Hi, we keep getting asked by technical colleges for a small four-axis robot arm for the bench, run by stepper motors through toothed belts that the students can see and follow. I'd like us to build about 50 a year. It has to hold 100 g at the tip with the arm stretched out level, and reach at least 400 mm from the axis it turns about. A working area of 100 degrees round that axis will do. Elbow and wrist should each bend 80 degrees both ways. Speeds: 60 degrees a second for waist and elbow, 45 for the shoulder, 90 for the wrist.

Bench space is tight, so apart from the arm itself everything, turning or fixed, should stay inside a 300 mm circle. Keep it under 2.5 kg, because it gets carried between rooms. It runs indoors from 12 V and may draw 40 W at most. Use NEMA 17 motors, since the colleges keep spares. They'll bolt it down with M4 screws from under the bench, and their grippers go on with a single M5 screw in the end of the arm.

You know our shop: 3D printing and assembly, two people with hand tools. Our own printers have 0.6 mm nozzles, and there's no money for moulds. Simple work can go out, but I want parts and bought-in work to stay under 450 euros an arm. Anything that saves us a special part helps.

**Design reasoning**

The hard case is the arm stretched level with 100 g at the tip. I take 140 mm from shoulder to elbow, 140 to the wrist and 122.5 to the tip, with the shoulder 60 mm in front of the waist axis. That reaches 462 mm. With estimated masses of 0.24 kg for the upper arm, 0.15 for the forearm and 0.12 for the last link, the shoulder sees about 1.2 N m.

**Where four motors can sit**

The obvious layout puts a motor at each joint. It saves three relay pulleys and three long belts. But a short NEMA 17 weighs 0.24 kg, and one at the elbow and one at the wrist add 0.24 x 9.81 x (0.14 + 0.28) = 1.0 N m. The shoulder would then carry 2.2 N m. Through one belt stage of 3.2 to 1 its motor would have to hold 0.7 N m, which takes a much longer and heavier case. So all the motors stay low: one on the base, three on the turret.

The elbow and wrist are driven through relay pulleys that turn freely on the shoulder and elbow shafts. All of these have 64 teeth, so each motor sets its link's angle against the turret and not against the link before it. This also divides the load. The shoulder motor carries what lies beyond the elbow as if it hung at the elbow, 0.37 kg x 9.81 x 0.14 = 0.51 N m, and with the upper arm's own weight about 0.64. The elbow motor gets about 0.39 and the wrist motor 0.16. Ramps of half a second add some 0.06.

From a 20-tooth motor pulley to 64 teeth is 3.2 to 1. A 34 mm long motor holds 0.28 N m at 1 A, which gives 0.28 x 3.2 x 0.96 = 0.86 N m at the joint, or 0.60 at the 0.7 A that I allow for long holding. That serves waist, elbow and wrist, but not the shoulder's 0.64. The shoulder gets the 41 mm case with 0.4 N m: 0.86 held, 1.23 moving. The wrist motor turns fastest when all three bends move together, (45 + 60 + 90) x 3.2 / 6 = 104 rpm, which is slow for a stepper.

The elbow and wrist motors hang outside the turret's cheeks, below the shoulder. The shoulder motor sits behind, on a wall of the turret. The farthest corner of the turning part is 81 mm forward and 77 mm sideways, a radius of 112 mm. The price is that the shoulder motor passes at the height of the base motor and could hit it at +34 degrees, so a lug on the base stops the turret at +33.

**The waist, with cables through it**

A motor straight under the turret would need no belt, but it gives only 0.20 N m at 0.7 A against an estimated need of 0.2, and it blocks the middle, where I want the cables. So the base motor stands beside the axis, shaft down, and a 224 mm belt runs inside the base to a pulley on a hollow post.

The turret tilts with about 2 N m. Two ordinary ball bearings on a post would be cheaper, but they need height between them and leave a small hole. One thin four-point bearing, 50.8 x 63.5 x 6.35, takes the tilt, weight and belt pull in 6.35 mm of height, and leaves room in its middle for the post. It is a costly bought part, so I save elsewhere. A turned aluminium hub holds its inner ring to the base's roof, and a turned cup holds the outer ring to the turret.

Six flat leads, from three motors and three home switches, go down a 12.5 x 8 duct into the post's 14 mm bore with their plugs on, and twist there. No wire goes out onto the arm.

**Three hubs on one shaft**

Between the cheeks there are 61 mm. A relay of 17, the upper arm's bracket of 23 and another relay of 17 fill them, with 1 mm gaps. Each hub runs on two 698 bearings on a fixed 8 mm stainless shaft. The upper arm's own belt runs behind its link, not in line with it, so the arm can lean 60 degrees over the base. Lugs in the prints stop the shoulder, elbow and wrist.

The links are 100 mm lengths of 20 x 20 slotted aluminium profile, all three alike, each tapped M5 at one end for the gripper. A printed beam would save the sawing, but it would need holes and nuts where the profile already has slots. The heads at the far ends slide along the slots to tension the long belts.

**What we print and what we send out**

At 50 a year without moulds, the bodies are prints. Base, cover and turret are the big ones, and we print them ourselves in PETG. A 0.6 mm nozzle can't draw teeth of 2 mm pitch, so the post, brackets and relay pulleys go out for nylon powder printing in PA12, with the two heads. The cost aim keeps that list to small pieces, and makes the relay one part used three times. Bearing seats are bored and shaft holes reamed after printing. The boring is lathe work, so it must go out too. Hub, cup, spacers and shafts are turned, with a few drilled holes and one pair of flats. One laser-cut aluminium plate carries the far motor.

**Putting it together**

The arm is built on the bench with a dummy pin through its shoulder hubs. The belts are closed loops, so the shoulder's three short ones must hang round those hubs before the arm is lowered between the cheeks and the real shaft pushes the pin out.

The near motor's screws are driven through holes in the far cheek. That cheek is then covered by the far motor, which is why that motor sits on its own plate, screwed on from outside. Every motor has 3 mm of tension travel, and a jack screw backs the shoulder's. The post goes up from below, the base motor follows, and the cover with the controller board closes the base. The warning label goes on the near cheek last. To change a short shoulder belt, the shaft must come out again.

**Check against the brief**

- Payload of 100 g: met by calculation. The shoulder needs 0.64 of 0.86 N m, elbow 0.39 and wrist 0.16 of 0.60. The masses behind this are estimates, and I count the gripper's own weight within the 100 g, which the buyer has yet to confirm. Another 100 g would bring the shoulder to 0.78.
- Reach of 400 mm: met, 462.
- Working area of 100 degrees: met. The range is -95 to +33, and the controller keeps 2 degrees inside, so 124. It is lopsided, so the base must be turned to suit the bench.
- Elbow and wrist, 80 degrees each way: met, 93 usable.
- Speeds: to be tested under load.
- Belts that students can follow: met for six, which run open along the links and between the cheeks. The waist's runs behind the base's smoked PETG. Whether it shows through must be seen on a printed base; if not, the wall needs a window.
- Circle of 300 mm: met, 224.
- Mass under 2.5 kg: about 2.0 without brakes or springs, estimated; to be weighed. The motors alone are 1.0.
- 12 V: met. 40 W: to be tested. Four cold motors at 1 A would take 4 x 2 x 4.3 = 34 W, the board about 3 and the moving arm about 2, and warm windings take more. So the controller gives waist and wrist 0.7 A at most, which still makes 0.60 N m at each. The motors then take 2 x 4.3 x (1 + 1 + 0.49 + 0.49) = 26 W cold, and the whole arm about 31, to which power-off brakes would add.
- NEMA 17: met, all four. A spare must match in torque too: 0.4 N m at the shoulder, 0.28 elsewhere.
- M4 to the bench and M5 for the gripper: met. The arm would tip when it reaches out, so the four bench screws are not optional. They must stand 14 to 24 mm out of the bench top.
- 450 euros: not costed. In-house PETG, equal links, one relay design and no gearboxes or encoders serve it; the waist bearing works against it, and so will brakes or springs. Quotes for all parts and bought-in work, above all that bearing, the PA12 prints with their boring and the turned parts, must be added up before release.

Weak spots remain. Without power the arm drops, so it must be laid on its shoulder stop before switching off. A power cut leaves no time for that, and a student's hand may be under the arm. What falls is light, 0.6 kg with its load, but it can bruise, so a yellow label on the near cheek, 28 x 40 mm, warns to keep hands and heads from under it. The label only warns; the arm still drops, also when the stop button is pressed. This stays open: shoulder, elbow and wrist need power-off brakes or balancing springs before release, and the model has neither yet. A loaded stepper can lag by up to a full step before it slips, 1.8 / 3.2 = 0.56 degree, which is 4 mm at full stretch if shoulder, elbow and wrist all lag that far. The shoulder motor makes 2 x 0.7² x 4.3 = 4.2 W while holding. I estimate 62 °C at its case, against a PETG wall, so a long hold needs a test. And the two belts along the upper arm share one sliding head, so they can't be tensioned separately.

design.py (build123d, millimetres) builds the pieces and their assembly, and ends with product, the parts list, where each made piece names the folder of its shop programs. Its other words: bodies: what moves as one, the first standing still; joins: how the copies of a body hold; joints: a tree, each at 0 in the pose drawn; stops: copies that meet at the end of a range; couples: gears, screws, belts and cables; cables: drawn only; order: each copy with the way it comes from, and how far; show: about six seconds of the product at work; stands: false if it is held, hung or bolted down; mounted: what a wall, door or bench holds; yearly: how many are made in a year; spec: the ratings, loads, sizes and flows of such a product; drives: what moves each axis; tools: tool points with their payload. Part 1 of 2:

FILE: design.py
"""Four-axis desktop arm: four steppers stay low, and seven toothed belts carry their motion to the joints."""

import functools
import math

from build123d import *


LOW = (Align.CENTER, Align.CENTER, Align.MIN)
HIGH = (Align.CENTER, Align.CENTER, Align.MAX)
CUT = Mode.SUBTRACT
FLIP = Rot(180, 0, 0)
LEAD_IN, FORK_LEAD_IN = 0.4, 0.8
PRINT_PLAY = 0.3  # where a print slips over its mate
GAP = 1  # between hubs, and between a hub and a cheek

BASE_TURN = 10
UPPER_ANGLE, FORE_ANGLE, HAND_ANGLE = 96, 128, 200
# Ranges: the controller keeps 2 degrees inside them. Each ends at a lug, but for the waist's -95: there the near cheek meets the base's box at -100.
# Without the lugs the shoulder motor, its belt drawn right out, would meet the base motor at +34, and a tab its belt at 96.
WAIST_RANGE = (-95, 33)
SHOULDER_RANGE = (-5, 150)
BEND_RANGE = (-95, 95)
FREE_ARC = 180 - BEND_RANGE[1]  # what the two lugs of elbow or wrist share, to each side

# Belts and pulleys: 2GT, 2 mm pitch, 6 wide
PITCH, PITCH_LINE = 2, 0.254
BELT_W, BELT_BACK, BELT_TOOTH_R = 6, 1, 0.56
TOOTH_DEPTH, FLANK_R, FLANK_OFF, TIP_ROUND, GROOVE_PLAY = 0.75, 1, 0.4, 0.15, 0.05  # the 2GT form
SMALL_TEETH, BIG_TEETH = 20, 64
RATIO = BIG_TEETH / SMALL_TEETH
TRACK, RIM, DISC_D = 7, 1, 41
GUIDE_D = 42.5  # the relays' inner rims stand 1.1 over the teeth and guide the long belts
LINK_CENTRES = 140  # 408 mm loop
LOW_CENTRES = 68.6  # 224 mm loop
SHOULDER_CENTRES = 66.5  # 220 mm loop
TENSION = 3  # travel of each motor in its slots

# Motor: NEMA 17, four M3 on a 31 square, 22 pilot, 5 shaft with a flat
MOTOR_W, MOTOR_L, MOTOR_CORNER = 42, 34, 5
SHOULDER_MOTOR_L = 41  # the shoulder needs 0.4 N m, which takes the longer case
MOTOR_LENGTHS = (MOTOR_L, SHOULDER_MOTOR_L, MOTOR_L, MOTOR_L)  # J1 to J4
MOTOR_HOLES, MOTOR_THREAD = 31, 4.5
PILOT_D, PILOT_H = 22, 2
MOTOR_SHAFT_D, MOTOR_SHAFT_L, MOTOR_FLAT = 5, 24, 2
ROTOR_D, END_CAP = 22, 8
RECESS = (14.5, 1.5, 6)
MOTOR_PLUG = (13.8, 6.8, 4.5)  # JST PHR-6
SOCKET_AT = 5.5  # from the motor's back
PULLEY_D, PULLEY_HUB = 16, 5
SET_SCREW_L = 5
PLUG_WAY = (11, 5)  # passes a JST PHR-4 on its lead

# Screws
M3, M3_CLEAR, M3_L, M3_GRIP = 3, 3.4, 8, 3.5
M5, M5_CLEAR, M5_L = 5, 5.3, 8
M3_HEAD, M5_HEAD = (5.7, 1.65, 2), (9.5, 2.75, 3)  # ISO 7380: diameter, height, key
WASHER_D, WASHER_T, WASHER_ROOM = 7, 0.5, 7.5
INSERT_L, M3_INSERT_D, M4_INSERT_L, M4_INSERT_D, M4_CLEAR = 4, 4, 8, 5, 4.5

# Bearings: bore, outside, width, and where the rings part
SMALL_BEARING = (8, 19, 6, 11.5)  # 698
WAIST_BEARING = (50.8, 63.5, 6.35, 56.9)  # KA020XP0, four-point contact: takes weight, belt pull and tilting moment
SHAFT_D, SEAT_D, SEAT_L, _ = SMALL_BEARING
WAIST_BORE, WAIST_D, WAIST_W, _ = WAIST_BEARING
WEB_D, WEB_RELIEF = 16, 0.5
SHAFT_PLAY, PRESS, METAL_PRESS = 0.01, 0.06, 0.02  # off each shaft; off each bored seat in plastic; on each seat of the waist bearing
PLUG_GRIP = 0.03
HUB_PCD, HUB_HOLE = 25, 3.2

# Base, along its own axis; heights are from the table
COVER_H, COVER_FLOOR = 8, 2  # keeps the cheeks 3 above the table
BASE_H, BASE_R, BOX_L, BOX_W = 55, 43.5, 95, 50
WALL, ROOF = 2, 5
ROOF_Z = COVER_H + BASE_H
STRUT_W, STRUT_T, STRUT_Z = 10, 3.5, 39.5
STRUT_ROOT = 2  # fills the sharp corners above each strut
PAD_Z, PAD_R = 55.5, 22.5  # the roof is thicker under the bearing, and hollowed over the pulley
BOSSES, BOSS_T, BOSS_R = [(BOX_L, 180, 25), (BASE_R, -36, 20), (BASE_R, 36, 20)], 12.5, 5.5  # on the wall: distance, angle, width
COVER_SCREWS = [(-88, 0), (27, -25), (27, 25)]
TABLE_SCREWS = [(x, side * y) for x, y in ((-88, 7), (32, 18)) for side in (-1, 1)]  # 4 x M4, through the cover into the base
TABLE_DEPTH = 16  # a screw may stand 14 to 24 out of the table
LIP_H, LIP_SPAN, LIP_ANGLES = 2, 20, (0, 120, 240)
COVER_SCREW_L, SUNK_HEAD_D, SINK_D = 12, 6.72, 7
BASE_BELT_Z = 51
WAIST_STOP = (37, 10)  # at the back of the wall: how far out it catches the far cheek, and its height

# Waist bearing: its hub is screwed to the roof, its cup under the turret
WAIST_Z, RING_PLAY = ROOF_Z - 2, 0.5
BEARING_LIP, LIP_W, RING_EDGE = 1, 2, 0.3
CUP_D, RING_PCD, RING_SCREW_L = 76, 70, 10
HUB_BORE, HUB_SCREW_R, HUB_T, HUB_WALL = 36.2, 21.3, 4.5, 1
SPIGOT_D, ROOF_HOLE_D = HUB_BORE - 0.2, 33.4  # centres the hub

# Post, in one with its pulley
POST_D, POST_Z, POST_L, POST_FLATS = 20, 18, 65, 10
POST_BORE, DUCT, DUCT_R = 14, (12.5, 8), 3  # cable way: the leads pass with their plugs on
DUCT_Y = (POST_FLATS + DUCT[1]) / 2
NECK_D, POST_SCREW_L, POST_SINK = 32, 20, (6.2, 2)
POST_SCREWS = [(-10, 9), (10, 9), (0, -13.5)]
PULLEY_FOOT = 1.5
BASE_PULLEY_Z, BASE_PULLEY_TOP = BASE_BELT_Z - TRACK / 2 - PULLEY_FOOT, BASE_BELT_Z + TRACK / 2 + RIM

# Turret
FLOOR_Z, FLOOR_TOP = ROOF_Z + 0.5, ROOF_Z + 10
RING_TOP = WAIST_Z + WAIST_W
RELIEF_Z, FLOOR_BOSS_D = 69, 34  # room over the bearing's hub, and the boss that takes the post
TURRET_W, CHEEK_T = 80, 9.5
CHEEK_Y = TURRET_W / 2 - CHEEK_T
CHEEK_X0, CHEEK_X1, CHEEK_Z0, CHEEK_Z1, CHEEK_R = 19, 81, 3, 123, 12
CHEEK_STEP_X, CHEEK_STEP_Z, GUSSET = 33, 43, 9.5
SHOULDER = (60, 98)
MOTOR_WALL_Y, MOTOR_WALL_T, MOTOR_WALL_X0, MOTOR_WALL_X1 = 27, 6, 3, 24
RING_SINK_D, WALL_ROUND = 8, 1.5
SHOULDER_MOTOR = (SHOULDER[0] - SHOULDER_CENTRES, SHOULDER[1])
LOW_MOTOR = (SHOULDER[0], SHOULDER[1] - LOW_CENTRES)
LEAD_SLOT_AT, WALL_SLOT_X = (43, 58), -2  # motor leads through the cheeks and under the wall
JACK_Z, JACK_L = SHOULDER[1] + 8, 12  # a screw in the far cheek holds the shoulder motor against its belt
MOUNT_T, EAR_W, EAR_L, EAR_SCREWS = 3.04, 24, 42, [(34, -6), (34, 6)]  # plate of the far motor, screwed on from outside
TIE_Y, TIE_ROOM, TIE_W, TIE_T, TIE_HEAD, TIE_EYE = 16.3, (6, 4.6), 2.5, 1, 3.5, (3, 5.6, 2.6)  # grips the leads behind the post
WARNING_SIZE, WARNING_AT = (28, 40, 0.2), (36, 92)  # label on the near cheek, between its edge and the shoulder shaft
# the shoulder's stops: a saddle on the floor, and a lug on the drum
SADDLE_Y, SADDLE_W, SADDLE_R, SADDLE_X = -8, 7, DISC_D / 2 + GAP, 24
STOP_ANGLE, LUG_R, LUG_ARC = 245, 25.5, 25

# Links: 20 x 20 slot-6 extrusion, and the brackets that hold them
LINK_W, LINK_L, LINK_START = 20, 100, 22.5
SLOT_W, SLOT_LIP, SLOT_ROOM, SLOT_SIDE, SLOT_DEPTH = 6, 1.8, 11, 3.4, 6.1
CORE_D, LINK_CORNER, TIP_THREAD = 4.2, 1.5, 10
TAB_T, TAB_L, PLATE_T = 3, 25, 3
TAB_W, FORK_W = LINK_W + 2 * TAB_T, LINK_W + PRINT_PLAY
TAB_HOLES = (28, 43)
PLATE_HOLES = (25, 40)
NOSE_W, NECK_ROUND = 12, 1
FORE_NECK, HAND_NECK = 7, 5  # a plate's thickness where it leaves its disc
ROOT_RIB, ROOT_RIB_END, SPOT_D = 1.5, 35, 10.5  # at the root of the shoulder's tabs
HEAD_D, HEAD_NECK, HEAD_L, HEAD_SLOT = 30, 16, 51, (22, 45)
HEAD_SCREWS, HEAD_STEP = (28, 41), 0.4
KEY_W, KEYS = SLOT_W - 0.2, [(HEAD_NECK, 22.5, 3), (47.8, 50.2, 1.5)]  # run in the link's slots: from, to, depth
# stops of elbow and wrist: half the arc of the lug that moves, its radii and its height
ELBOW_LUG, WRIST_LUG = (20, HEAD_D / 2 + 0.75, DISC_D / 2, 6), (25, SEAT_D / 2 + 0.5, 13.5, 8)
NUT_L, NUT_DEPTH = 10, 5

# Order across the arm, in y from the front
RELAY_W = 2 * TRACK + 3 * RIM
FORE_W = FORE_NECK + TRACK + 3 * RIM
RELAY_Y = CHEEK_Y - GAP  # outer faces of the shoulder's relay pulleys
SHOULDER_W = 2 * (RELAY_Y - RELAY_W - GAP)
OUTER_TRACK = RELAY_Y - RIM - TRACK / 2
INNER_TRACK = OUTER_TRACK - TRACK - RIM
SHOULDER_TRACK = SHOULDER_W / 2 - RIM - TRACK / 2
UPPER_Y = SHOULDER_TRACK - TRACK / 2 - RIM - LINK_W
FORE_Y = -OUTER_TRACK - TRACK / 2
FORE_PLATE_Y = FORE_Y - FORE_NECK
WRIST_TRACK = INNER_TRACK - TRACK - RIM
ELBOW_RELAY_Y = WRIST_TRACK - TRACK / 2 - RIM
HAND_PLATE_Y = WRIST_TRACK + TRACK / 2 + HAND_NECK
HAND_Y = HAND_PLATE_Y - HAND_NECK - LINK_W
HAND_W = HAND_PLATE_Y - FORE_Y - LINK_W
ELBOW_BOSSES = (UPPER_Y - FORE_PLATE_Y - FORE_W, ELBOW_RELAY_Y - UPPER_Y - LINK_W)

# Shafts: length of the stack that each clamps, and the stub in front of it
SHAFT_COLLAR_D, SHAFT_COLLAR_T, SHAFT_THREAD = 11, 1, 9
SHAFT_SHORT = 1.2  # so that the screw still clamps a stack whose bearings and prints all come out thin
SHOULDER_SINK, KEYED_COLLAR = 5.5, (12.4, 3, 8.6)  # diameter, thickness and flats: the cheek holds it while its screw is driven
SHOULDER_SHAFT = (TURRET_W - SHOULDER_SINK, SHOULDER_SINK)
ELBOW_SHAFT = (ELBOW_RELAY_Y + RELAY_W - FORE_PLATE_Y, 3.5)
WRIST_SHAFT = (HAND_PLATE_Y - FORE_Y, 11)
SPACER_D, SPACER_BORE, SLIP_D = 11, 8.1, 8.03
THREAD_MOUTH, SHAFT_DRILLED = 5.6, 12
FLANGE_D, FLANGE_T = 11.8, 1  # ISO 7380-2 M5

# Home switches and their magnets
HALL = (3, 4.1, 1.5)  # TO-92S
HALL_ROOM, HALL_ANGLE, HALL_WAY = 0.2, 225, 32
# A flag covers all travel to one side of home, so the switch tells which way to search. Home is the arm straight up, the waist at 0.
HOME, FLAG_ARC, FLAG_W, FLAG_R, FLAG_PLAY = 90, 105, 2, 17.3, 0.1
DRUM_FLAG_R = (DISC_D - FLAG_W) / 2
RELAY_TURN = 45
RELAY_FLAG = RELAY_TURN - (HALL_ANGLE + FORE_ANGLE - HOME)  # where the groove starts
WAIST_HALL_R, WAIST_HALL_ANGLE, WAIST_HALL_Z, WAIST_HALL_WAY = 18.5, 90, BASE_PULLEY_TOP + GAP + HALL[2], 27

# Controller board in the cover, along the base's axis
BOARD_Z, BOARD_T, PILLAR_D = 5, 1.6, 8
BOARD_X0, BOARD_X1, BOARD_W, BOARD_R = -81.8, 20, 44, 39
BOARD_SCREWS = [(-42, 4.5), (-23.5, -26), (-23.5, 26), (13.2, -31.6), (13.2, 31.6)]
BOARD_SCREW_L, BOARD_SCREW_HOLE, BOARD_RESTS = 5, 3.2, [(-71.8, -12), (-71.8, 12)]
MOTOR_SOCKETS = [(-41.5, -11), (-16, -28), (-19, -11), (-16, 28)]  # J1 to J4
HOME_SOCKETS = [(-19, 15.5), (-19, 4), (-27, 4), (-27, 15.5)]
DRIVERS = [(-53.5, -11, 180), (-2, -29, 270), (-30.5, -11, 180), (-2, 29, 90)]  # place and turn
DRIVER, DRIVER_ROWS, HEADER, HEAT_SINK = (15.2, 20.3, 1.6), 12.7, 2.5, (9, 9, 6)
SOCKET_W, SOCKET_H, PLUG_H = 4.5, 6, 8  # JST PH
PORTS = {"USB": -71.8, "supply": -55.9, "stop": -42.4}
PORT_MARGIN, PORT_TOP = 7.5, 19  # of their opening in the back wall
MOTOR_LEAD, HOME_LEAD = 1, 0.7  # thickness of the flat leads


def polar(r, angle, start=(0, 0)):
    return start[0] + r * math.cos(math.radians(angle)), start[1] + r * math.sin(math.radians(angle))


def tip_r(teeth):
    return teeth * PITCH / math.tau - PITCH_LINE


ELBOW = polar(LINK_CENTRES, UPPER_ANGLE, SHOULDER)
WRIST = polar(LINK_CENTRES, FORE_ANGLE, ELBOW)
MOTOR_SCREWS = [(x * MOTOR_HOLES / 2, y * MOTOR_HOLES / 2) for x, y in ((1, 1), (1, -1), (-1, -1), (-1, 1))]
RING_SCREWS = [polar(RING_PCD / 2, a) for a in (0, 90, 180, 270)]
HUB_SCREWS = [polar(HUB_SCREW_R, a) for a in (45, 135, 225, 315)]


# ---- sketches that several pieces share

@functools.cache
def toothed(teeth, z):
    """A 2GT pulley's section: each groove has a round bottom, flanks that open toward its mouth, and rounded lips."""
    tip, crown, flank = tip_r(teeth), BELT_TOOTH_R + GROOVE_PLAY, FLANK_R + GROOVE_PLAY
    centre = tip - TOOTH_DEPTH + BELT_TOOTH_R
    x, y = polar(crown, math.degrees(math.atan2(FLANK_OFF, centre - tip)), (centre, 0))
    with BuildSketch(mode=Mode.PRIVATE) as groove:
        with BuildLine():
            ThreePointArc((x, y), (centre - crown, 0), (x, -y))
            RadiusArc((x, y), (tip, flank - FLANK_OFF), flank)
            RadiusArc((tip, FLANK_OFF - flank), (x, -y), flank)
            Line((tip, FLANK_OFF - flank), (tip, flank - FLANK_OFF))
        make_face()
    with BuildSketch(Plane.XY.offset(z)) as wheel:
        Circle(tip)
        with PolarLocations(0, teeth):
            add(groove.sketch, mode=CUT)
        fillet(wheel.vertices().filter_by(lambda v: math.hypot(v.X, v.Y) > tip - GROOVE_PLAY), TIP_ROUND)
    return wheel.sketch


def sector(inner, outer, start, end, z):
    """Part of a ring, between two angles."""
    with BuildSketch(Plane.XY.offset(z)) as part:
        with BuildLine():
            a, b = (CenterArc((0, 0), r, start, end - start) for r in (inner, outer))
            Line(a @ 0, b @ 0)
            Line(a @ 1, b @ 1)
        make_face()
    return part.sketch


def flag_groove(radius, start, z):
    return sector(radius - FLAG_W / 2 - FLAG_PLAY, radius + FLAG_W / 2 + FLAG_PLAY, start - 0.5, start + FLAG_ARC + 0.5, z)


def turned(*points):
    """A half section (radius, z), to be revolved about Z."""
    with BuildSketch(Plane.XZ) as half:
        Polygon(*points, align=None)
    return half.sketch


def seats(width):
    """The room in a hub for two 698 bearings, one from each face. The web between them holds the spacer in line for the shaft."""
    r, web, pilot, step = (SEAT_D - PRESS) / 2, WEB_D / 2, SPACER_D / 2 + PRINT_PLAY, SEAT_L + WEB_RELIEF
    near = [(0, 0), (r + LEAD_IN, 0), (r, LEAD_IN), (r, SEAT_L), (web, SEAT_L), (web, step), (pilot + LEAD_IN, step), (pilot, step + LEAD_IN)]
    return turned(*near, *[(x, width - z) for x, z in reversed(near)])


def keyhole(z, inset=0):
    """The base in plan."""
    with BuildSketch(Plane.XY.offset(z)) as plan:
        Circle(BASE_R - inset)
        Rectangle(BOX_L - inset, BOX_W - 2 * inset, align=(Align.MAX, Align.CENTER))
    return plan.sketch


def bosses(z):
    """They take the screws of cover and table."""
    with BuildSketch(Plane.XY.offset(z)) as plan:
        for distance, angle, width in BOSSES:
            with Locations(polar(distance, angle)):
                RectangleRounded(2 * BOSS_T, width, BOSS_R, rotation=angle)
        add(keyhole(0, WALL / 2), mode=Mode.INTERSECT)
    return plan.sketch


def shaft_bore(start, end):
    """The bore of a piece in which a shaft is clamped."""
    r = SLIP_D / 2
    return turned((0, start), (r + LEAD_IN, start), (r, start + LEAD_IN), (r, end - LEAD_IN), (r + LEAD_IN, end), (0, end))


def flatted(d, flats, z):
    """A round with two flats."""
    with BuildSketch(Plane.XY.offset(z)) as section:
        Circle(d / 2)
        Rectangle(2 * d, flats, mode=Mode.INTERSECT)
    return section.sketch


def motor_slots(plane, width, screws=MOTOR_SCREWS):
    """Slots along the plane's x, at a motor's screws."""
    with BuildSketch(plane) as slots:
        with Locations(*screws):
            SlotCenterToCenter(TENSION, width)
    return slots.sketch


def tabs(z):
    """The two tabs of a root bracket. The link slips between them, and the screws take up the play."""
    inner, outer, end = FORK_W / 2, TAB_W / 2, LINK_START + TAB_L
    with BuildSketch(Plane.XY.offset(z)) as pair:
        Polygon((LINK_START, inner), (end - FORK_LEAD_IN, inner), (end, inner + FORK_LEAD_IN), (end, outer), (LINK_START + LEAD_IN, outer),
                (LINK_START, outer - 2 * LEAD_IN), align=None)
        mirror(about=Plane.XZ)
    return pair.sketch


def tab_holes(z):
    with BuildSketch(Plane.XZ) as holes:
        with Locations(*[(x, z) for x in TAB_HOLES]):
            Circle(M5_CLEAR / 2)
    return holes.sketch


def hub_holes():
    with BuildSketch() as holes:
        with PolarLocations(HUB_PCD / 2, 4):
            Circle(HUB_HOLE / 2)
    return holes.sketch


def ports():
    """One opening in the back wall for the plugs of USB, supply and stop button."""
    with BuildSketch(Plane.XZ.offset(-BASE_R)) as opening:
        with Locations((PORTS["USB"] - PORT_MARGIN, PORT_TOP)):
            Rectangle(PORTS["stop"] - PORTS["USB"] + 2 * PORT_MARGIN, PORT_TOP - BOARD_Z - BOARD_T, align=(Align.MIN, Align.MAX))
    return opening.sketch


def duct(z):
    """The leads' way, behind the post's back flat."""
    with BuildSketch(Plane.XY.offset(z)) as section:
        with Locations((0, DUCT_Y)):
            RectangleRounded(*DUCT, DUCT_R)
    return section.sketch


# ---- base

def make_base():
    ceiling, inner_r = ROOF_Z - ROOF, BASE_R - WALL
    motor_face = Plane((-LOW_CENTRES, 0, ROOF_Z))
    with BuildPart() as base:
        extrude(keyhole(COVER_H), BASE_H)
        extrude(keyhole(COVER_H, WALL), BASE_H - ROOF, mode=CUT)
        # three struts from the wall up to the roof
        foot, rise = inner_r + WALL / 4, ceiling - STRUT_Z
        heel, toe = STRUT_Z + STRUT_T + STRUT_ROOT, foot - rise + STRUT_T + STRUT_ROOT
        for angle in (0, 120, 240):
            with BuildSketch(Plane.XZ.rotated((0, 0, angle))):
                Polygon((foot, STRUT_Z), (foot, heel), (foot - STRUT_ROOT, heel), (toe, ceiling - STRUT_ROOT), (toe, ceiling),
                        (foot - rise, ceiling), align=None)
            extrude(amount=STRUT_W / 2, both=True)
        # bosses for the screws of cover and table
        extrude(bosses(COVER_H), TABLE_DEPTH + WALL)
        with Locations(*[(x, y, COVER_H) for x, y in TABLE_SCREWS]):
            Cylinder(M4_INSERT_D / 2, TABLE_DEPTH, align=LOW, mode=CUT)
        with Locations(*[(x, y, COVER_H) for x, y in COVER_SCREWS]):
            Cylinder(M3_INSERT_D / 2, INSERT_L + 2, align=LOW, mode=CUT)
        # the bearing's place: a pad under the roof, a groove in which the cup runs free, a seat for the inner ring, a spigot for the hub
        hollow, hole, spigot, seat, groove = BASE_PULLEY_TOP + GAP, ROOF_HOLE_D / 2, SPIGOT_D / 2, WAIST_BORE / 2 + LIP_W, CUP_D / 2 + RING_PLAY
        revolve(turned((0, hollow), (PAD_R, hollow), (PAD_R, PAD_Z), (foot, PAD_Z), (foot, ceiling), (0, ceiling)), Axis.Z)
        floor = WAIST_Z - BEARING_LIP - RING_PLAY
        revolve(turned((0, hollow), (hole + LEAD_IN, hollow), (hole, hollow + LEAD_IN), (hole, ROOF_Z), (spigot - LEAD_IN, ROOF_Z),
                       (spigot, ROOF_Z - LEAD_IN), (spigot, WAIST_Z), (seat, WAIST_Z), (seat, floor), (groove, floor), (groove, ROOF_Z + 1),
                       (0, ROOF_Z + 1)), Axis.Z, mode=CUT)
        with Locations(*[(x, y, WAIST_Z) for x, y in HUB_SCREWS]):
            Cylinder(M3_INSERT_D / 2, WAIST_Z - PAD_Z, align=HIGH, mode=CUT)
        # stop of the waist
        reach, height = WAIST_STOP
        with BuildSketch(Plane.XY.offset(ROOF_Z).rotated((0, 0, WAIST_RANGE[1]))):
            with Locations((CHEEK_STEP_X, reach)):
                Rectangle(reach / 2, reach / 2, align=Align.MAX)
            Circle(BASE_R - WALL / 2, mode=CUT)
        extrude(amount=-height)
        # the motor's face: NEMA 17
        extrude(motor_slots(motor_face, PILOT_D + 0.5, [(0, 0)]), -ROOF, mode=CUT)
        extrude(motor_slots(motor_face, M3_CLEAR), -ROOF, mode=CUT)
        extrude(motor_slots(motor_face.offset(-M3_GRIP), WASHER_ROOM), M3_GRIP - ROOF, mode=CUT)
        # slot for the motor's lead, groove for the home switch and its lead, opening for the plugs
        with Locations((-LOW_CENTRES, WALL - BOX_W / 2, ceiling)):
            Box(*PLUG_WAY, ROOF, align=(Align.CENTER, Align.MIN, Align.MIN), mode=CUT)
        with Locations(Rot(0, 0, WAIST_HALL_ANGLE) * Pos(0, 0, WAIST_HALL_Z)):
            Box(WAIST_HALL_WAY, HALL[1] + HALL_ROOM, WAIST_HALL_Z - PAD_Z, align=(Align.MIN, Align.CENTER, Align.MAX), mode=CUT)
        extrude(ports(), BASE_R, mode=CUT)
    return base.part


def make_base_cover():
    """Closes the base and carries the board"""
    lip_r = BASE_R - WALL - PRINT_PLAY / 2
    with BuildPart() as cover:
        extrude(keyhole(0), COVER_H)
        extrude(keyhole(COVER_FLOOR, WALL), COVER_H, mode=CUT)
        # three lips centre the cover in the round wall
        for angle in LIP_ANGLES:
            with BuildSketch(Plane.XZ.rotated((0, 0, angle - LIP_SPAN / 2))):
                Polygon((lip_r - WALL, COVER_FLOOR), (BASE_R - WALL / 2, COVER_FLOOR), (BASE_R - WALL / 2, COVER_H), (lip_r, COVER_H),
                        (lip_r, COVER_H + LIP_H - LEAD_IN), (lip_r - LEAD_IN, COVER_H + LIP_H), (lip_r - WALL, COVER_H + LIP_H), align=None)
            revolve(axis=Axis.Z, revolution_arc=LIP_SPAN)
        # pillars for the table's screws, the base and the board
        extrude(bosses(0), COVER_H)
        with Locations(*TABLE_SCREWS):
            Cylinder(M4_CLEAR / 2, COVER_H, align=LOW, mode=CUT)
        with Locations(*COVER_SCREWS):
            Cylinder(M3_CLEAR / 2, COVER_H, align=LOW, mode=CUT)
            Cone(SINK_D / 2, M3_CLEAR / 2, (SINK_D - M3_CLEAR) / 2, align=LOW, mode=CUT)
        with Locations(*BOARD_SCREWS):
            Cylinder(PILLAR_D / 2, BOARD_Z, align=LOW)
            Cylinder(M3_INSERT_D / 2, BOARD_Z, align=LOW, mode=CUT)
        with Locations(*BOARD_RESTS):
            Cylinder(PILLAR_D / 2, BOARD_Z, align=LOW)
        extrude(ports(), BASE_R, mode=CUT)
    return cover.part


def make_board():
    """Controller and four drivers"""
    with BuildPart() as board:
        with BuildSketch() as outline:
            Circle(BOARD_R)
            Rectangle(-BOARD_X0, BOARD_W, align=(Align.MAX, Align.CENTER))
            with Locations((BOARD_X1, 0)):
                Rectangle(BOARD_R, 2 * BOARD_R, align=(Align.MIN, Align.CENTER), mode=CUT)
            fillet(outline.vertices(), 1)
            with Locations(*BOARD_SCREWS):
                Circle(BOARD_SCREW_HOLE / 2, mode=CUT)
        extrude(amount=BOARD_T)
    return board.part


# ---- J1

def make_post():
    """It hangs from the turret's floor by three screws, and its flats carry the waist's torque."""
    r, bore, top = POST_D / 2, POST_BORE / 2, POST_Z + POST_L
    teeth = BASE_PULLEY_Z + PULLEY_FOOT
    with BuildPart() as post:
        revolve(turned((0, POST_Z), (r - 0.5, POST_Z), (r, POST_Z + 0.5), (r, top - 0.5), (r - 0.5, top), (0, top)), Axis.Z)
        with BuildSketch(Plane.XY.offset(FLOOR_Z)):
            Circle(POST_D)
            Rectangle(2 * POST_D, POST_FLATS, mode=CUT)
        extrude(amount=POST_L, mode=CUT)
        # pulley, and the neck that passes the roof
        with Locations((0, 0, BASE_PULLEY_Z)):
            Cylinder(DISC_D / 2, PULLEY_FOOT, align=LOW)
            Cylinder(NECK_D / 2, FLOOR_Z - BASE_PULLEY_Z, align=LOW)
        extrude(toothed(BIG_TEETH, teeth), TRACK)
        with Locations((0, 0, BASE_PULLEY_TOP)):
            Cylinder(DISC_D / 2, RIM, align=HIGH)
        with Locations(*[Pos(x, y, BASE_PULLEY_Z) * FLIP for x, y in POST_SCREWS]):
            CounterBoreHole(M3_CLEAR / 2, POST_SINK[0] / 2, POST_SINK[1], FLOOR_Z - BASE_PULLEY_Z)
        extrude(flag_groove(FLAG_R, WAIST_HALL_ANGLE, BASE_PULLEY_TOP), -FLAG_W, mode=CUT)
        # cable way: a duct slants from behind the flat into the bore
        revolve(turned((0, POST_Z), (bore + 1, POST_Z), (bore, POST_Z + 1), (bore, BASE_BELT_Z), (0, BASE_BELT_Z + bore)), Axis.Z, mode=CUT)
        slant = Vector(0, -DUCT_Y, teeth - FLOOR_Z)
        extrude(duct(FLOOR_Z), slant.length, dir=slant.normalized(), mode=CUT)
    return post.part


def make_bearing_cup():
    """Holds the waist bearing's outer ring against the turret's floor; z = 0 is the face of its lip."""
    r, outer, lip, c = (WAIST_D - METAL_PRESS) / 2, CUP_D / 2, WAIST_D / 2 - LIP_W, RING_EDGE
    with BuildPart() as cup:
        revolve(turned((lip, -BEARING_LIP), (outer, -BEARING_LIP), (outer, WAIST_W - c), (outer - c, WAIST_W), (r + c, WAIST_W), (r, WAIST_W - c),
                       (r, 0), (lip, 0)), Axis.Z)
        with Locations(*[(x, y, WAIST_W) for x, y in RING_SCREWS]):
            Hole(M3 / 2)
    return cup.part


def make_bearing_hub():
    """Holds the waist bearing's inner ring down on the roof"""
    r, bore, lip, top, c = (WAIST_BORE + METAL_PRESS) / 2, HUB_BORE / 2, WAIST_BORE / 2 + LIP_W, WAIST_W + BEARING_LIP, RING_EDGE
    recess = WAIST_BORE / 2 - HUB_WALL
    with BuildPart() as hub:
        revolve(turned((bore + c, 0), (r - c, 0), (r, c), (r, WAIST_W), (lip, WAIST_W), (lip, top), (recess, top), (recess, HUB_T), (bore, HUB_T),
                       (bore, c)), Axis.Z)
        with Locations(*HUB_SCREWS):
            Hole(M3_CLEAR / 2)
    return hub.part


def make_motor_mount():
    """Carries the far motor, so that its belt is tensioned from outside; z = 0 lies on the cheek and x points up"""
    with BuildPart() as mount:
        with BuildSketch() as outline:
            Rectangle(MOTOR_W, MOTOR_W)
            Rectangle(EAR_L, EAR_W, align=(Align.MIN, Align.CENTER))
            fillet(outline.vertices(), 3)
            Circle((PILOT_D + 0.3) / 2, mode=CUT)
            with Locations(*MOTOR_SCREWS):
                Circle(M3_CLEAR / 2, mode=CUT)
            with Locations(*EAR_SCREWS):
                SlotCenterToCenter(TENSION, M3_CLEAR, mode=CUT)
        extrude(amount=MOUNT_T)
    return mount.part


def across(point, y, angle=0, facing=1):
    """A plane on a pitch axis: its x points along the link, its z toward the back (facing 1) or the front (-1)."""
    c, s = polar(1, angle)
    return Plane((point[0], y, point[1]), x_dir=(c, 0, s), z_dir=(0, facing, 0))


def make_turret():
    half = TURRET_W / 2
    motor_x0, foot = LOW_MOTOR[0] - MOTOR_W / 2, MOTOR_CORNER
    with BuildPart() as turret:
        # wall of the shoulder motor, slanted at 45 degrees and cut to the floor's round
        with BuildSketch(Plane.XZ.offset(-MOTOR_WALL_Y)):
            Polygon((-half, FLOOR_TOP), (MOTOR_WALL_X1, FLOOR_TOP), (MOTOR_WALL_X1, CHEEK_Z1), (MOTOR_WALL_X0, CHEEK_Z1),
                    (-half, CHEEK_Z1 - MOTOR_WALL_X0 - half), align=None)
        extrude(amount=MOTOR_WALL_T)
        Cylinder(BASE_R, CHEEK_Z1 + 1, align=LOW, mode=Mode.INTERSECT)
        with Locations((CHEEK_X0, MOTOR_WALL_Y, FLOOR_TOP)):
            Box(MOTOR_WALL_X1 - CHEEK_X0, CHEEK_Y - MOTOR_WALL_Y, CHEEK_Z1 - FLOOR_TOP, align=Align.MIN)
        # floor
        with BuildSketch(Plane.XY.offset(FLOOR_Z)):
            Circle(BASE_R)
            Rectangle(TURRET_W, TURRET_W, mode=Mode.INTERSECT)
            Rectangle(half, TURRET_W, align=(Align.MIN, Align.CENTER))
        extrude(amount=FLOOR_TOP - FLOOR_Z)
        # cheeks, and the gusset of the near one
        for side in (-1, 1):
            with BuildSketch(Plane.XZ.offset(side * (half - CHEEK_T / 2))) as cheek:
                Polygon((CHEEK_X0, FLOOR_Z), (CHEEK_STEP_X, FLOOR_Z), (CHEEK_STEP_X, CHEEK_STEP_Z), (motor_x0, CHEEK_STEP_Z),
                        (motor_x0, CHEEK_Z0 + foot), (motor_x0 + foot, CHEEK_Z0), (CHEEK_X1 - foot, CHEEK_Z0), (CHEEK_X1, CHEEK_Z0 + foot),
                        (CHEEK_X1, CHEEK_Z1), (CHEEK_X0, CHEEK_Z1), align=None)
                fillet(cheek.vertices().group_by(Axis.Y)[-1].sort_by(Axis.X)[-1], CHEEK_R)
            extrude(amount=CHEEK_T / 2, both=True)
        with BuildSketch(Plane.XZ.offset(CHEEK_Y)):
            Polygon((CHEEK_X0 - GUSSET, FLOOR_TOP), (CHEEK_X0, FLOOR_TOP), (CHEEK_X0, FLOOR_TOP + GUSSET), align=None)
        extrude(amount=CHEEK_T)
        # the wall's end and the far cheek's edge are rounded
        fillet([edge for edge in turret.edges().filter_by(Axis.Z) if edge.center().Z > FLOOR_TOP and
                (round(edge.center().X), round(edge.center().Y)) in ((MOTOR_WALL_X1, MOTOR_WALL_Y - MOTOR_WALL_T), (CHEEK_X0, half))], WALL_ROUND)
        # seat of the bearing's cup, with its screws, and room over the hub
        cup, ring_r, boss = (CUP_D + PRINT_PLAY) / 2, WAIST_D / 2 - LIP_W, FLOOR_BOSS_D / 2
        revolve(turned((boss, FLOOR_Z), (cup + LEAD_IN, FLOOR_Z), (cup, FLOOR_Z + LEAD_IN), (cup, RING_TOP), (ring_r, RING_TOP), (ring_r, RELIEF_Z),
                       (boss, RELIEF_Z)), Axis.Z, mode=CUT)
        with Locations(*[(x, y, FLOOR_TOP) for x, y in RING_SCREWS]):
            CounterBoreHole(M3_CLEAR / 2, RING_SINK_D / 2, FLOOR_TOP - RING_TOP - M3_GRIP, FLOOR_TOP - RING_TOP)
        # hole for the post's flats, and its inserts
        extrude(flatted(POST_D + PRINT_PLAY, POST_FLATS + PRINT_PLAY, FLOOR_Z), FLOOR_TOP - FLOOR_Z, mode=CUT)
        chamfer(turret.faces().filter_by(Plane.XY).sort_by_distance((0, -boss / 2, FLOOR_Z))[0].inner_wires()[0].edges(), LEAD_IN)
        with Locations(*[(x, y, FLOOR_Z) for x, y in POST_SCREWS]):
            Cylinder(M3_INSERT_D / 2, INSERT_L + 2, align=LOW, mode=CUT)
        # motor faces: NEMA 17. The far cheek only makes room for screw heads, and lets a driver through to the near motor.
        wall, near, far = across(SHOULDER_MOTOR, MOTOR_WALL_Y, 0, -1), across(LOW_MOTOR, -half, 90), across(LOW_MOTOR, half, 90, -1)
        for face, depth, screws, grip in ((wall, MOTOR_WALL_T, MOTOR_SCREWS[:3], M3_GRIP), (near, CHEEK_T, MOTOR_SCREWS, M3_GRIP),
                                          (far, CHEEK_T, MOTOR_SCREWS, 0)):
            extrude(motor_slots(face, PILOT_D + 0.5, [(0, 0)]), PILOT_H + 0.5 if face is wall else depth, mode=CUT)
            extrude(motor_slots(face, PULLEY_D + 0.6, [(0, 0)]), depth, mode=CUT)
            extrude(motor_slots(face, M3_CLEAR, screws), depth, mode=CUT)
            extrude(motor_slots(face.offset(grip), WASHER_ROOM, screws), depth - grip, mode=CUT)
        with Locations(*EARS):
            Cylinder(M3_INSERT_D / 2, INSERT_L + 2, align=HIGH, mode=CUT)
        with Locations(JACK):
            Cylinder(M3_INSERT_D / 2, INSERT_L + 0.5, align=HIGH, mode=CUT)
            Cylinder(M3_CLEAR / 2, CHEEK_X1 - CHEEK_X0, align=HIGH, mode=CUT)
        # shoulder shaft: cones that lead the hubs in and touch only the inner rings, and a pocket for its collar
        boss_h, (collar, _, flats) = GAP - PRINT_PLAY / 2, KEYED_COLLAR
        for side in (-1, 1):
            with Locations(across(SHOULDER, side * CHEEK_Y, 0, -side).location):
                Cone(SPACER_D / 2 + GAP, SPACER_D / 2, boss_h, align=LOW)
        with Locations(across(SHOULDER, CHEEK_Y - boss_h).location):
            Cone(SLIP_D / 2 + LEAD_IN, SLIP_D / 2, LEAD_IN, align=LOW, mode=CUT)
        front = across(SHOULDER, -half)
        with Locations(front.location):
            Cylinder(SLIP_D / 2, TURRET_W, align=LOW, mode=CUT)
        extrude(front * flatted(collar + PRINT_PLAY, flats + PRINT_PLAY, 0), SHOULDER_SINK, mode=CUT)
        # saddle: the bracket's flank lands on its top, and the drum's lug meets it from below
        lean, flank = SHOULDER_RANGE[1], TAB_W / 2 + ROOT_RIB
        inner, outer = (polar(flank, lean + 90, polar(x, lean, SHOULDER)) for x in (math.sqrt(SADDLE_R ** 2 - flank ** 2), LINK_START))
        with BuildSketch(Plane.XZ.offset(-SADDLE_Y)):
            with BuildLine():
                Polyline(inner, outer, (SADDLE_X, FLOOR_TOP), (half, FLOOR_TOP), (half, FLOOR_Z), polar(LUG_R + GAP, STOP_ANGLE, SHOULDER),
                         polar(SADDLE_R, STOP_ANGLE, SHOULDER))
                RadiusArc(polar(SADDLE_R, STOP_ANGLE, SHOULDER), inner, SADDLE_R)
            make_face()
        extrude(amount=SADDLE_W / 2, both=True)
        # grooves of the home switches
        with Locations(SADDLE_HALL * Pos(-HALL[0] / 2 - HALL_ROOM / 2, 0, 0)):
            Box(SADDLE_W, HALL[1] + HALL_ROOM, HALL[2] + 1, align=(Align.MIN, Align.CENTER, Align.MIN), mode=CUT)
        for hall in CHEEK_HALLS:
            with Locations(hall * Pos(-HALL[0] / 2 - HALL_ROOM / 2, 0, 0)):
                Box(HALL_WAY - FLAG_R, HALL[1] + HALL_ROOM, HALL[2], align=(Align.MIN, Align.CENTER, Align.MIN), mode=CUT)
        # ways for the leads, and the eye of their tie
        extrude(duct(FLOOR_Z), FLOOR_TOP - FLOOR_Z, mode=CUT)
        with Locations((0, DUCT_Y, FLOOR_Z)):
            Box(DUCT[0], DUCT[1], FLOOR_TOP - FLOOR_Z, align=(Align.CENTER, Align.MAX, Align.MIN), mode=CUT)
        with BuildSketch(Plane.XZ):
            with Locations(LEAD_SLOT_AT):
                RectangleRounded(PLUG_WAY[1], PLUG_WAY[0], 1)
        extrude(amount=half, both=True, mode=CUT)
        with Locations((WALL_SLOT_X, MOTOR_WALL_Y, FLOOR_TOP)):
            Box(PLUG_WAY[0], MOTOR_WALL_T, PLUG_WAY[1], align=(Align.CENTER, Align.MAX, Align.MIN), mode=CUT)
        with Locations((0, TIE_Y, FLOOR_TOP)):
            Box(*TIE_EYE, align=LOW)
            Box(TIE_EYE[0], TIE_W + PRINT_PLAY, TIE_T + PRINT_PLAY, align=LOW, mode=CUT)
    return turret.part


MOUNT = across(LOW_MOTOR, TURRET_W / 2, 90).location
EARS = [MOUNT * Pos(x, y) for x, y in EAR_SCREWS]
JACK = Pos(CHEEK_X0, (TURRET_W - CHEEK_T) / 2, JACK_Z) * Rot(0, -90, 0)
CHEEK_HALLS = [across(SHOULDER, side * (CHEEK_Y + HALL[2]), HALL_ANGLE, -side).location * Pos(FLAG_R, 0, 0) for side in (-1, 1)]
# the saddle's groove opens to the back, where the lead is clear of relay and belts
SADDLE_HALL = across(SHOULDER, SADDLE_Y, HALL_ANGLE).location * Pos(SADDLE_R + HALL[2], 0, 0) * Rot(0, -90, 0)
DRUM_FLAG = (HALL_ANGLE - HOME, SHOULDER_W / 2 - SADDLE_Y - FLAG_W / 2)  # where it starts, and its z


# ---- the arm: each bracket lies about its axis, z, and its link runs along +x

def make_shoulder_bracket():
    """The belt's track lies behind the link, so that the arm can lean over the base"""
    link = 2 * RIM + TRACK
    with BuildPart() as bracket:
        Cylinder(DISC_D / 2, RIM, align=LOW)
        extrude(toothed(BIG_TEETH, RIM), TRACK)
        with Locations((0, 0, RIM + TRACK)):
            Cylinder(DISC_D / 2, SHOULDER_W - RIM - TRACK, align=LOW)
        with Locations((0, 0, link)):
            Box(LINK_START, TAB_W, SHOULDER_W - link, align=(Align.MIN, Align.CENTER, Align.MIN))
        with BuildSketch(Plane.XY.offset(link)):
            Polygon((0, TAB_W / 2), (ROOT_RIB_END, TAB_W / 2), (LINK_START, TAB_W / 2 + ROOT_RIB), (0, TAB_W / 2 + ROOT_RIB), align=None)
            mirror(about=Plane.XZ)
        extrude(amount=SHOULDER_W - link)
        with BuildSketch(Plane.XZ):
            with Locations((TAB_HOLES[0], link + LINK_W / 2)):
                Circle(SPOT_D / 2)
        extrude(amount=TAB_W, both=True, mode=CUT)
        extrude(tabs(link), LINK_W)
        extrude(tab_holes(link + LINK_W / 2), TAB_W, both=True, mode=CUT)
        revolve(seats(SHOULDER_W), Axis.Z, mode=CUT)
        extrude(hub_holes(), SHOULDER_W, mode=CUT)
        # lug of the stop, and groove of the home flag
        lug = STOP_ANGLE - SHOULDER_RANGE[0]
        extrude(sector(WEB_D, LUG_R, lug, lug + LUG_ARC, SHOULDER_W), -SADDLE_W)
        start, z = DRUM_FLAG
        extrude(flag_groove(DRUM_FLAG_R + FLAG_PLAY, start, z - FLAG_PLAY), FLAG_W + 2 * FLAG_PLAY, mode=CUT)
    return bracket.part


def root_bracket(neck, width, on_bearings):
    """Pulley, plate and tabs in one; the belt passes between the pulley and the link's end."""
    rim_z, end = neck + TRACK, LINK_START + TAB_L
    with BuildPart() as bracket:
        with BuildSketch() as plate:
            Circle(DISC_D / 2)
            Rectangle(end, LINK_W, align=(Align.MIN, Align.CENTER))
            with Locations((LINK_START + LEAD_IN, 0)):
                Rectangle(TAB_L - LEAD_IN, TAB_W, align=(Align.MIN, Align.CENTER))
            fillet(plate.vertices().filter_by(lambda v: abs(abs(v.Y) - LINK_W / 2) < 0.01), NECK_ROUND)
            with Locations(*[(x, 0) for x in PLATE_HOLES]):
                Circle(M5_CLEAR / 2, mode=CUT)
        extrude(amount=neck)
        # the neck alone takes a sideways push; beyond it the tabs help, and the plate runs out thin
        with BuildSketch(Plane.XZ):
            with BuildLine():
                TangentArc((LINK_START, 0), (end, neck - PLATE_T), tangent=(1, 0))
                Polyline((end, neck - PLATE_T), (end, -1), (LINK_START, -1), (LINK_START, 0))
            make_face()
        extrude(amount=TAB_W, both=True, mode=CUT)
        extrude(toothed(BIG_TEETH, neck), TRACK)
        if on_bearings:
            # against the next belt's pull, the link's end bears on a nose; behind it stands the lug of the elbow's stops
            with BuildSketch(Plane.XY.offset(rim_z)):
                Circle(DISC_D / 2)
                Rectangle(LINK_START, NOSE_W, align=(Align.MIN, Align.CENTER))
            extrude(amount=width - rim_z)
            extrude(hub_holes(), width, mode=CUT)
            arc, inner, outer, height = ELBOW_LUG
            extrude(sector(inner, outer, -arc, arc, width), height)
        else:
            with Locations((0, 0, rim_z)):
                Cylinder(DISC_D / 2, RIM, align=LOW)
            extrude(hub_holes(), width, mode=CUT)
            # a boss reaches across to the head's inner ring, and carries the lug of the wrist's stops
            revolve(turned((0, rim_z), (WEB_D / 2, rim_z), (WEB_D / 2, width - GAP), (SPACER_D / 2, width - GAP), (SPACER_D / 2, width), (0, width)), Axis.Z)
            arc, _, outer, height = WRIST_LUG
            extrude(sector(SPACER_D / 2, outer, -arc, arc, width - GAP), GAP - height)
        extrude(tabs(neck), LINK_W)
        extrude(tab_holes(neck + LINK_W / 2), TAB_W, both=True, mode=CUT)
        revolve(seats(width) if on_bearings else shaft_bore(0, width), Axis.Z, mode=CUT)
    return bracket.part


def make_forearm_bracket():
    return root_bracket(FORE_NECK, FORE_W, on_bearings=True)


def make_hand_bracket():
    """The wrist shaft is clamped in it"""
    return root_bracket(HAND_NECK, HAND_W, on_bearings=False)


def link_head(on_bearings):
    """Slides along its link to tension the long belts; keys in the link's slots keep it square."""
    tangent = math.atan2(TAB_W / 2, HEAD_NECK) + math.acos(HEAD_D / 2 / math.hypot(HEAD_NECK, TAB_W / 2))
    x, y = polar(HEAD_D / 2, math.degrees(tangent))
    with BuildPart() as head:
        with BuildSketch():
            with BuildLine():
                ThreePointArc((x, y), (-HEAD_D / 2, 0), (x, -y))
                Polyline((x, -y), (HEAD_NECK, -TAB_W / 2), (HEAD_NECK, TAB_W / 2), (x, y))
            make_face()
        extrude(amount=LINK_W)
        # the tabs lie a little below the head's faces
        with BuildSketch(Plane.XY.offset(HEAD_STEP)):
            Polygon((HEAD_NECK, FORK_W / 2), (HEAD_L - FORK_LEAD_IN, FORK_W / 2), (HEAD_L, FORK_W / 2 + FORK_LEAD_IN), (HEAD_L, TAB_W / 2),
                    (HEAD_NECK, TAB_W / 2), align=None)
            mirror(about=Plane.XZ)
        extrude(amount=LINK_W - 2 * HEAD_STEP)
        with BuildSketch(Plane.XZ):
            with Locations((sum(HEAD_SLOT) / 2, LINK_W / 2)):
                SlotCenterToCenter(HEAD_SLOT[1] - HEAD_SLOT[0], M5_CLEAR)
        extrude(amount=TAB_W, both=True, mode=CUT)
        for start, end, depth in KEYS:
            with BuildSketch(Plane.XY.offset((LINK_W - KEY_W) / 2)):
                foot = LINK_W / 2 - depth
                Polygon((start, foot), (end - FORK_LEAD_IN, foot), (end, foot + FORK_LEAD_IN), (end, FORK_W / 2), (start, FORK_W / 2), align=None)
                mirror(about=Plane.XZ)
            extrude(amount=KEY_W)
        if on_bearings:
            # the wrist's stops
            arc, inner, outer, height = WRIST_LUG
            extrude(sector(inner, outer + GAP, arc - FREE_ARC, FREE_ARC - arc, LINK_W), height)
            revolve(seats(LINK_W), Axis.Z, mode=CUT)
        else:
            # the elbow's stops, and bosses that touch only the inner rings
            arc, _, outer, height = ELBOW_LUG
            with BuildSketch():
                add(sector(WEB_D / 2, outer, arc - FREE_ARC, FREE_ARC - arc, 0))
                with Locations((HEAD_NECK, 0)):
                    Rectangle(outer, 2 * outer, align=(Align.MIN, Align.CENTER), mode=CUT)
            extrude(amount=height)
            front, back = ELBOW_BOSSES
            with Locations((0, 0, -front)):
                Cylinder(SPACER_D / 2, front + LINK_W + back, align=LOW)
            revolve(shaft_bore(-front, LINK_W + back), Axis.Z, mode=CUT)
    return head.part


def make_elbow_head():
    """The elbow shaft is clamped in it"""
    return link_head(on_bearings=False)


def make_wrist_head():
    return link_head(on_bearings=True)


def make_relay_pulley():
    """z = 0 is its outer face; on the shoulder the cheek guards that low rim."""
    with BuildPart() as pulley:
        for k, rim in enumerate((DISC_D, GUIDE_D, GUIDE_D)):
            with Locations((0, 0, k * (RIM + TRACK))):
                Cylinder(rim / 2, RIM, align=LOW)
            if k < 2:
                extrude(toothed(BIG_TEETH, RIM + k * (RIM + TRACK)), TRACK)
        revolve(seats(RELAY_W), Axis.Z, mode=CUT)
        extrude(hub_holes(), RELAY_W, mode=CUT)
        extrude(flag_groove(FLAG_R, RELAY_FLAG, 0), FLAG_W, mode=CUT)
    return pulley.part


def link_section():
    """20 x 20 extrusion, slot 6."""
    face, floor = LINK_W / 2, SLOT_ROOM / 2 - (SLOT_DEPTH - SLOT_SIDE)
    side = [(face, SLOT_W / 2), (face - SLOT_LIP, SLOT_W / 2), (face - SLOT_LIP, SLOT_ROOM / 2),
            (face - SLOT_SIDE, SLOT_ROOM / 2), (face - SLOT_DEPTH, floor)]
    with BuildSketch() as section:
        RectangleRounded(LINK_W, LINK_W, LINK_CORNER)
        with PolarLocations(0, 4):
            Polygon(*side, *[(x, -y) for x, y in reversed(side)], align=None, mode=CUT)
        Circle(CORE_D / 2, mode=CUT)
    return section.sketch


def make_link():
    """Along z; its far end is tapped M5 for a tool."""
    with BuildPart() as link:
        extrude(link_section(), LINK_L)
        with Locations((0, 0, LINK_L)):
            Cylinder(M5 / 2, TIP_THREAD, align=HIGH, mode=CUT)
    return link.part


def shaft(stack, stub, collar_d=SHAFT_COLLAR_D, collar_t=SHAFT_COLLAR_T, flats=None):
    """z = 0 is the collar's face; the M5 screw in the far end draws the stack against it."""
    r, collar, end, c = (SHAFT_D - SHAFT_PLAY) / 2, collar_d / 2, stack - SHAFT_SHORT, 0.3
    drilled, core, mouth = end - SHAFT_DRILLED, CORE_D / 2, THREAD_MOUTH / 2
    with BuildPart() as part:
        revolve(turned((0, -stub), (r - c, -stub), (r, c - stub), (r, -collar_t), (collar, -collar_t), (collar, 0), (r, 0),
                       (r, end - 0.5), (r - 0.5, end), (mouth, end), (M5 / 2, end - mouth + M5 / 2), (M5 / 2, end - SHAFT_THREAD),
                       (core, end - SHAFT_THREAD), (core, drilled), (0, drilled - core / math.tan(math.radians(70)))), Axis.Z)
        if flats:
            with BuildSketch():
                Circle(collar_d)
                Rectangle(2 * collar_d, flats, mode=CUT)
            extrude(amount=-collar_t, mode=CUT)
    return part.part


def make_shoulder_shaft():
    return shaft(*SHOULDER_SHAFT, *KEYED_COLLAR)


def make_elbow_shaft():
    return shaft(*ELBOW_SHAFT)


def make_wrist_shaft():
    return shaft(*WRIST_SHAFT)


def ring(bore, outside, length):
    with BuildPart() as part:
        Cylinder(outside / 2, length, align=LOW)
        Cylinder(bore / 2, length, align=LOW, mode=CUT)
    return part.part


def spacer(hub_width):
    """Stands between the inner rings of a hub's two bearings"""
    inner, outer, length, c = SPACER_BORE / 2, SPACER_D / 2, hub_width - 2 * SEAT_L, 0.3
    with BuildPart() as part:
        revolve(turned((inner + c, 0), (outer, 0), (outer, length), (inner + c, length), (inner, length - c), (inner, c)), Axis.Z)
    return part.part


def make_short_spacer():
    return spacer(RELAY_W)


def make_middle_spacer():
    return spacer(LINK_W)


def make_long_spacer():
    return spacer(SHOULDER_W)

# ---- bought pieces

def make_motor(length):
    """z = 0 is its face, the shaft points to +z and the socket to +y."""
    with BuildPart() as motor:
        with BuildSketch() as outline:
            Rectangle(MOTOR_W, MOTOR_W)
            chamfer(outline.vertices(), MOTOR_CORNER)
        extrude(amount=-length)
        Cylinder(PILOT_D / 2, PILOT_H, align=LOW)
        with Locations(*MOTOR_SCREWS):
            Cylinder(M3 / 2, MOTOR_THREAD + 1, align=HIGH, mode=CUT)
        with Locations((0, 0, -length / 2)):
            Cylinder(ROTOR_D / 2 + 0.1, length - 2 * END_CAP + 0.2, mode=CUT)
        with Locations((0, 0, 2 - length)):
            Cylinder(MOTOR_SHAFT_D / 2 + 0.03, length, align=LOW, mode=CUT)
        with Locations((0, MOTOR_W / 2, SOCKET_AT - length)):
            Box(*RECESS, align=(Align.CENTER, Align.MAX, Align.CENTER), mode=CUT)
            Box(MOTOR_PLUG[0] - PLUG_GRIP, *MOTOR_PLUG[1:], align=(Align.CENTER, Align.MAX, Align.CENTER), mode=CUT)
    return motor.part


def make_rotor(length):
    with BuildPart() as rotor:
        with Locations((0, 0, MOTOR_SHAFT_L)):
            Cylinder(MOTOR_SHAFT_D / 2, MOTOR_SHAFT_L + length - 2.1, align=HIGH)
        with Locations((0, 0, -length / 2)):
            Cylinder(ROTOR_D / 2, length - 2 * END_CAP)
        with Locations((MOTOR_FLAT, 0, PILOT_H + 1)):
            Box(MOTOR_SHAFT_D, MOTOR_SHAFT_D, MOTOR_SHAFT_L, align=(Align.MIN, Align.CENTER, Align.MIN), mode=CUT)
    return rotor.part


SET_SCREWS = [Rot(0, 0, angle) * Pos(r + SET_SCREW_L, 0, PULLEY_HUB / 2) * Rot(0, 90, 0) for angle, r in ((0, MOTOR_FLAT), (90, MOTOR_SHAFT_D / 2))]


def make_motor_pulley():
    with BuildPart() as pulley:
        Cylinder(PULLEY_D / 2, PULLEY_HUB, align=LOW)
        extrude(toothed(SMALL_TEETH, PULLEY_HUB), TRACK)
        with Locations((0, 0, PULLEY_HUB + TRACK)):
            Cylinder(PULLEY_D / 2, RIM, align=LOW)
        Hole(MOTOR_SHAFT_D / 2)
        with Locations(*SET_SCREWS):
            Cylinder(M3 / 2, 2 * SET_SCREW_L + 2, mode=CUT)
    return pulley.part


def belt(teeth, centres):
    """A loop from a large pulley at the origin to one of so many teeth on +x; where it wraps them its teeth are left off"""
    big, small = tip_r(BIG_TEETH), tip_r(teeth)
    normal = math.degrees(math.acos((big - small) / centres))
    span, clear = centres * math.sin(math.radians(normal)), 7
    with BuildPart() as loop:
        with BuildSketch():
            for off, mode in ((BELT_BACK, Mode.ADD), (0, CUT)):
                with BuildLine():
                    a = CenterArc((0, 0), big + off, normal, 360 - 2 * normal)
                    b = CenterArc((centres, 0), small + off, -normal, 2 * normal)
                    Line(a @ 1, b @ 0)
                    Line(b @ 1, a @ 0)
                make_face(mode=mode)
            for side in (-1, 1):
                start = polar(big - TOOTH_DEPTH + BELT_TOOTH_R, side * normal)
                with Locations(*[polar(s, side * (normal - 90), start) for s in range(clear, int(span) - clear + 2, PITCH)]):
                    Circle(BELT_TOOTH_R)
        extrude(amount=BELT_W / 2, both=True)
    return loop.part


def bearing(bore, outside, width, split):
    with BuildPart() as inner:
        add(ring(bore, split, width))
        chamfer(inner.edges().filter_by(GeomType.CIRCLE).group_by(SortBy.RADIUS)[0], 0.3)
    with BuildPart() as outer:
        add(ring(split + 0.5, outside, width))
        chamfer(outer.edges().filter_by(GeomType.CIRCLE).group_by(SortBy.RADIUS)[-1], 0.3)
    return inner.part, outer.part


def button_screw(d, length, head, height, key):
    """ISO 7380."""
    r, c = d / 2, 0.12 * d
    with BuildPart() as screw:
        with BuildSketch(Plane.XZ):
            with BuildLine():
                Polyline((0.2 * head, height), (0, height), (0, -length), (r - c, -length), (r, c - length), (r, 0),
                         (head / 2, 0), (head / 2, 0.15 * height))
                RadiusArc((head / 2, 0.15 * height), (0.2 * head, height), -0.6 * head)
            make_face()
        revolve(axis=Axis.Z)
        with BuildSketch(Plane.XY.offset(height)):
            RegularPolygon(key / 2, 6, major_radius=False)
        extrude(amount=-0.6 * height, mode=CUT)
    return screw.part


def make_flanged_screw():
    """ISO 7380-2: its flange spans a bore or a slot. It is tightened to 0.5 N m only, for the plastic under it."""
    with BuildPart() as screw:
        add(button_screw(M5, M5_L, *M5_HEAD))
        Cylinder(FLANGE_D / 2, FLANGE_T, align=LOW)
    return screw.part


def make_cover_screw():
    """ISO 10642."""
    r, head = M3 / 2, SUNK_HEAD_D / 2
    with BuildPart() as screw:
        revolve(turned((0, 0), (head, 0), (r, r - head), (r, 0.3 - COVER_SCREW_L), (r - 0.3, -COVER_SCREW_L), (0, -COVER_SCREW_L)), Axis.Z)
        with BuildSketch():
            RegularPolygon(1, 6, major_radius=False)
        extrude(amount=-1.3, mode=CUT)
    return screw.part


def flag(radius):
    """A length of magnet strip, as it lies in its groove."""
    with BuildPart() as strip:
        extrude(sector(radius - FLAG_W / 2, radius + FLAG_W / 2, 0, FLAG_ARC, 0), FLAG_W)
    return strip.part


def grub_screw(length):
    """ISO 4026."""
    with BuildPart() as screw:
        Cylinder(M3 / 2, length, align=HIGH)
        chamfer(screw.edges().filter_by(GeomType.CIRCLE).sort_by(Axis.Z)[0], 0.35)
        with BuildSketch():
            RegularPolygon(0.75, 6, major_radius=False)
        extrude(amount=-2, mode=CUT)
    return screw.part


def insert(d, outside, length):
    with BuildPart() as part:
        Cylinder(outside / 2, length, align=HIGH)
        Hole(d / 2)
    return part.part


def make_slot_nut():
    """Slot 6, M5; z = 0 is the link's face, and the slot runs along x."""
    side = [(2.9, -0.7), (2.9, -SLOT_LIP), (4.8, -SLOT_LIP), (4.8, -SLOT_SIDE), (3.2, -NUT_DEPTH)]
    with BuildPart() as nut:
        with BuildSketch(Plane.YZ):
            Polygon(*side, *[(-y, z) for y, z in reversed(side)], align=None)
        extrude(amount=NUT_L / 2, both=True)
        Hole(M5 / 2)
    return nut.part


def make_cable_tie():
    width, height = TIE_ROOM
    with BuildPart() as tie:
        with BuildSketch():
            RectangleRounded(width + 2 * TIE_T, height + 2 * TIE_T, TIE_T + 0.4)
            with Locations((-width / 2, 0)):
                Rectangle(TIE_HEAD, TIE_HEAD, align=(Align.MAX, Align.CENTER))
            RectangleRounded(width, height, 0.4, mode=CUT)
        extrude(amount=TIE_W)
    return tie.part


def block(length, width, height):
    with BuildPart() as part:
        Box(length, width, height, align=LOW)
    return part.part


def make_driver():
    """TMC2209 module on two pin headers, with its heat sink."""
    with BuildPart() as driver:
        with GridLocations(DRIVER_ROWS, 0, 2, 1):
            Box(HEADER, DRIVER[1], HEADER, align=LOW)
        with Locations((0, 0, HEADER)):
            Box(*DRIVER, align=LOW)
        with Locations((0, 0, HEADER + DRIVER[2])):
            Box(*HEAT_SINK, align=LOW)
        with Locations((0, 0, HEADER + DRIVER[2] + 2)), GridLocations(2, 0, 4, 1):
            Box(1, *HEAT_SINK[1:], align=LOW, mode=CUT)
    return driver.part


def plug_section(poles, z, grip=0):
    """JST PH, with its key."""
    with BuildSketch(Plane.XY.offset(z)) as section:
        Rectangle(3.3, 2 * poles + 0.7 - grip)
        Rectangle(SOCKET_W / 2, 2 * poles - 3, align=(Align.MIN, Align.CENTER))
    return section.sketch


def socket(poles):
    with BuildPart() as part:
        Box(SOCKET_W, 2 * poles + 1.9, SOCKET_H, align=LOW)
        extrude(plug_section(poles, 1.2, PLUG_GRIP), SOCKET_H, mode=CUT)
    return part.part


def plug(poles):
    with BuildPart() as part:
        extrude(plug_section(poles, 1.2), PLUG_H - 1.2)
        with Locations((0, 0, PLUG_H)):
            Box(SOCKET_W, 2 * poles + 1.8, 1.5, align=HIGH)
    return part.part


# ---- places

ON_BASE = Rot(0, 0, BASE_TURN)
ON_BOARD = ON_BASE * Pos(0, 0, BOARD_Z + BOARD_T)
# each motor's face, and how far from it the belt runs: J1 to J4
MOTORS = [ON_BASE * Pos(-LOW_CENTRES, 0, ROOF_Z) * FLIP, across(SHOULDER_MOTOR, MOTOR_WALL_Y, 0, -1).location,
          across(LOW_MOTOR, -TURRET_W / 2, 180, 1).location, across(LOW_MOTOR, TURRET_W / 2 + MOUNT_T, 0, -1).location]
BELT_OUT = [ROOF_Z - BASE_BELT_Z, MOTOR_WALL_Y - SHOULDER_TRACK, TURRET_W / 2 - INNER_TRACK, TURRET_W / 2 + MOUNT_T - OUTER_TRACK]
PULLEYS = [motor * Pos(0, 0, out - PULLEY_HUB - TRACK / 2) for motor, out in zip(MOTORS, BELT_OUT)]
MOTOR_PLUGS = [motor * Pos(0, (MOTOR_W - MOTOR_PLUG[1]) / 2, SOCKET_AT - length - MOTOR_PLUG[2] / 2) for motor, length in zip(MOTORS, MOTOR_LENGTHS)]
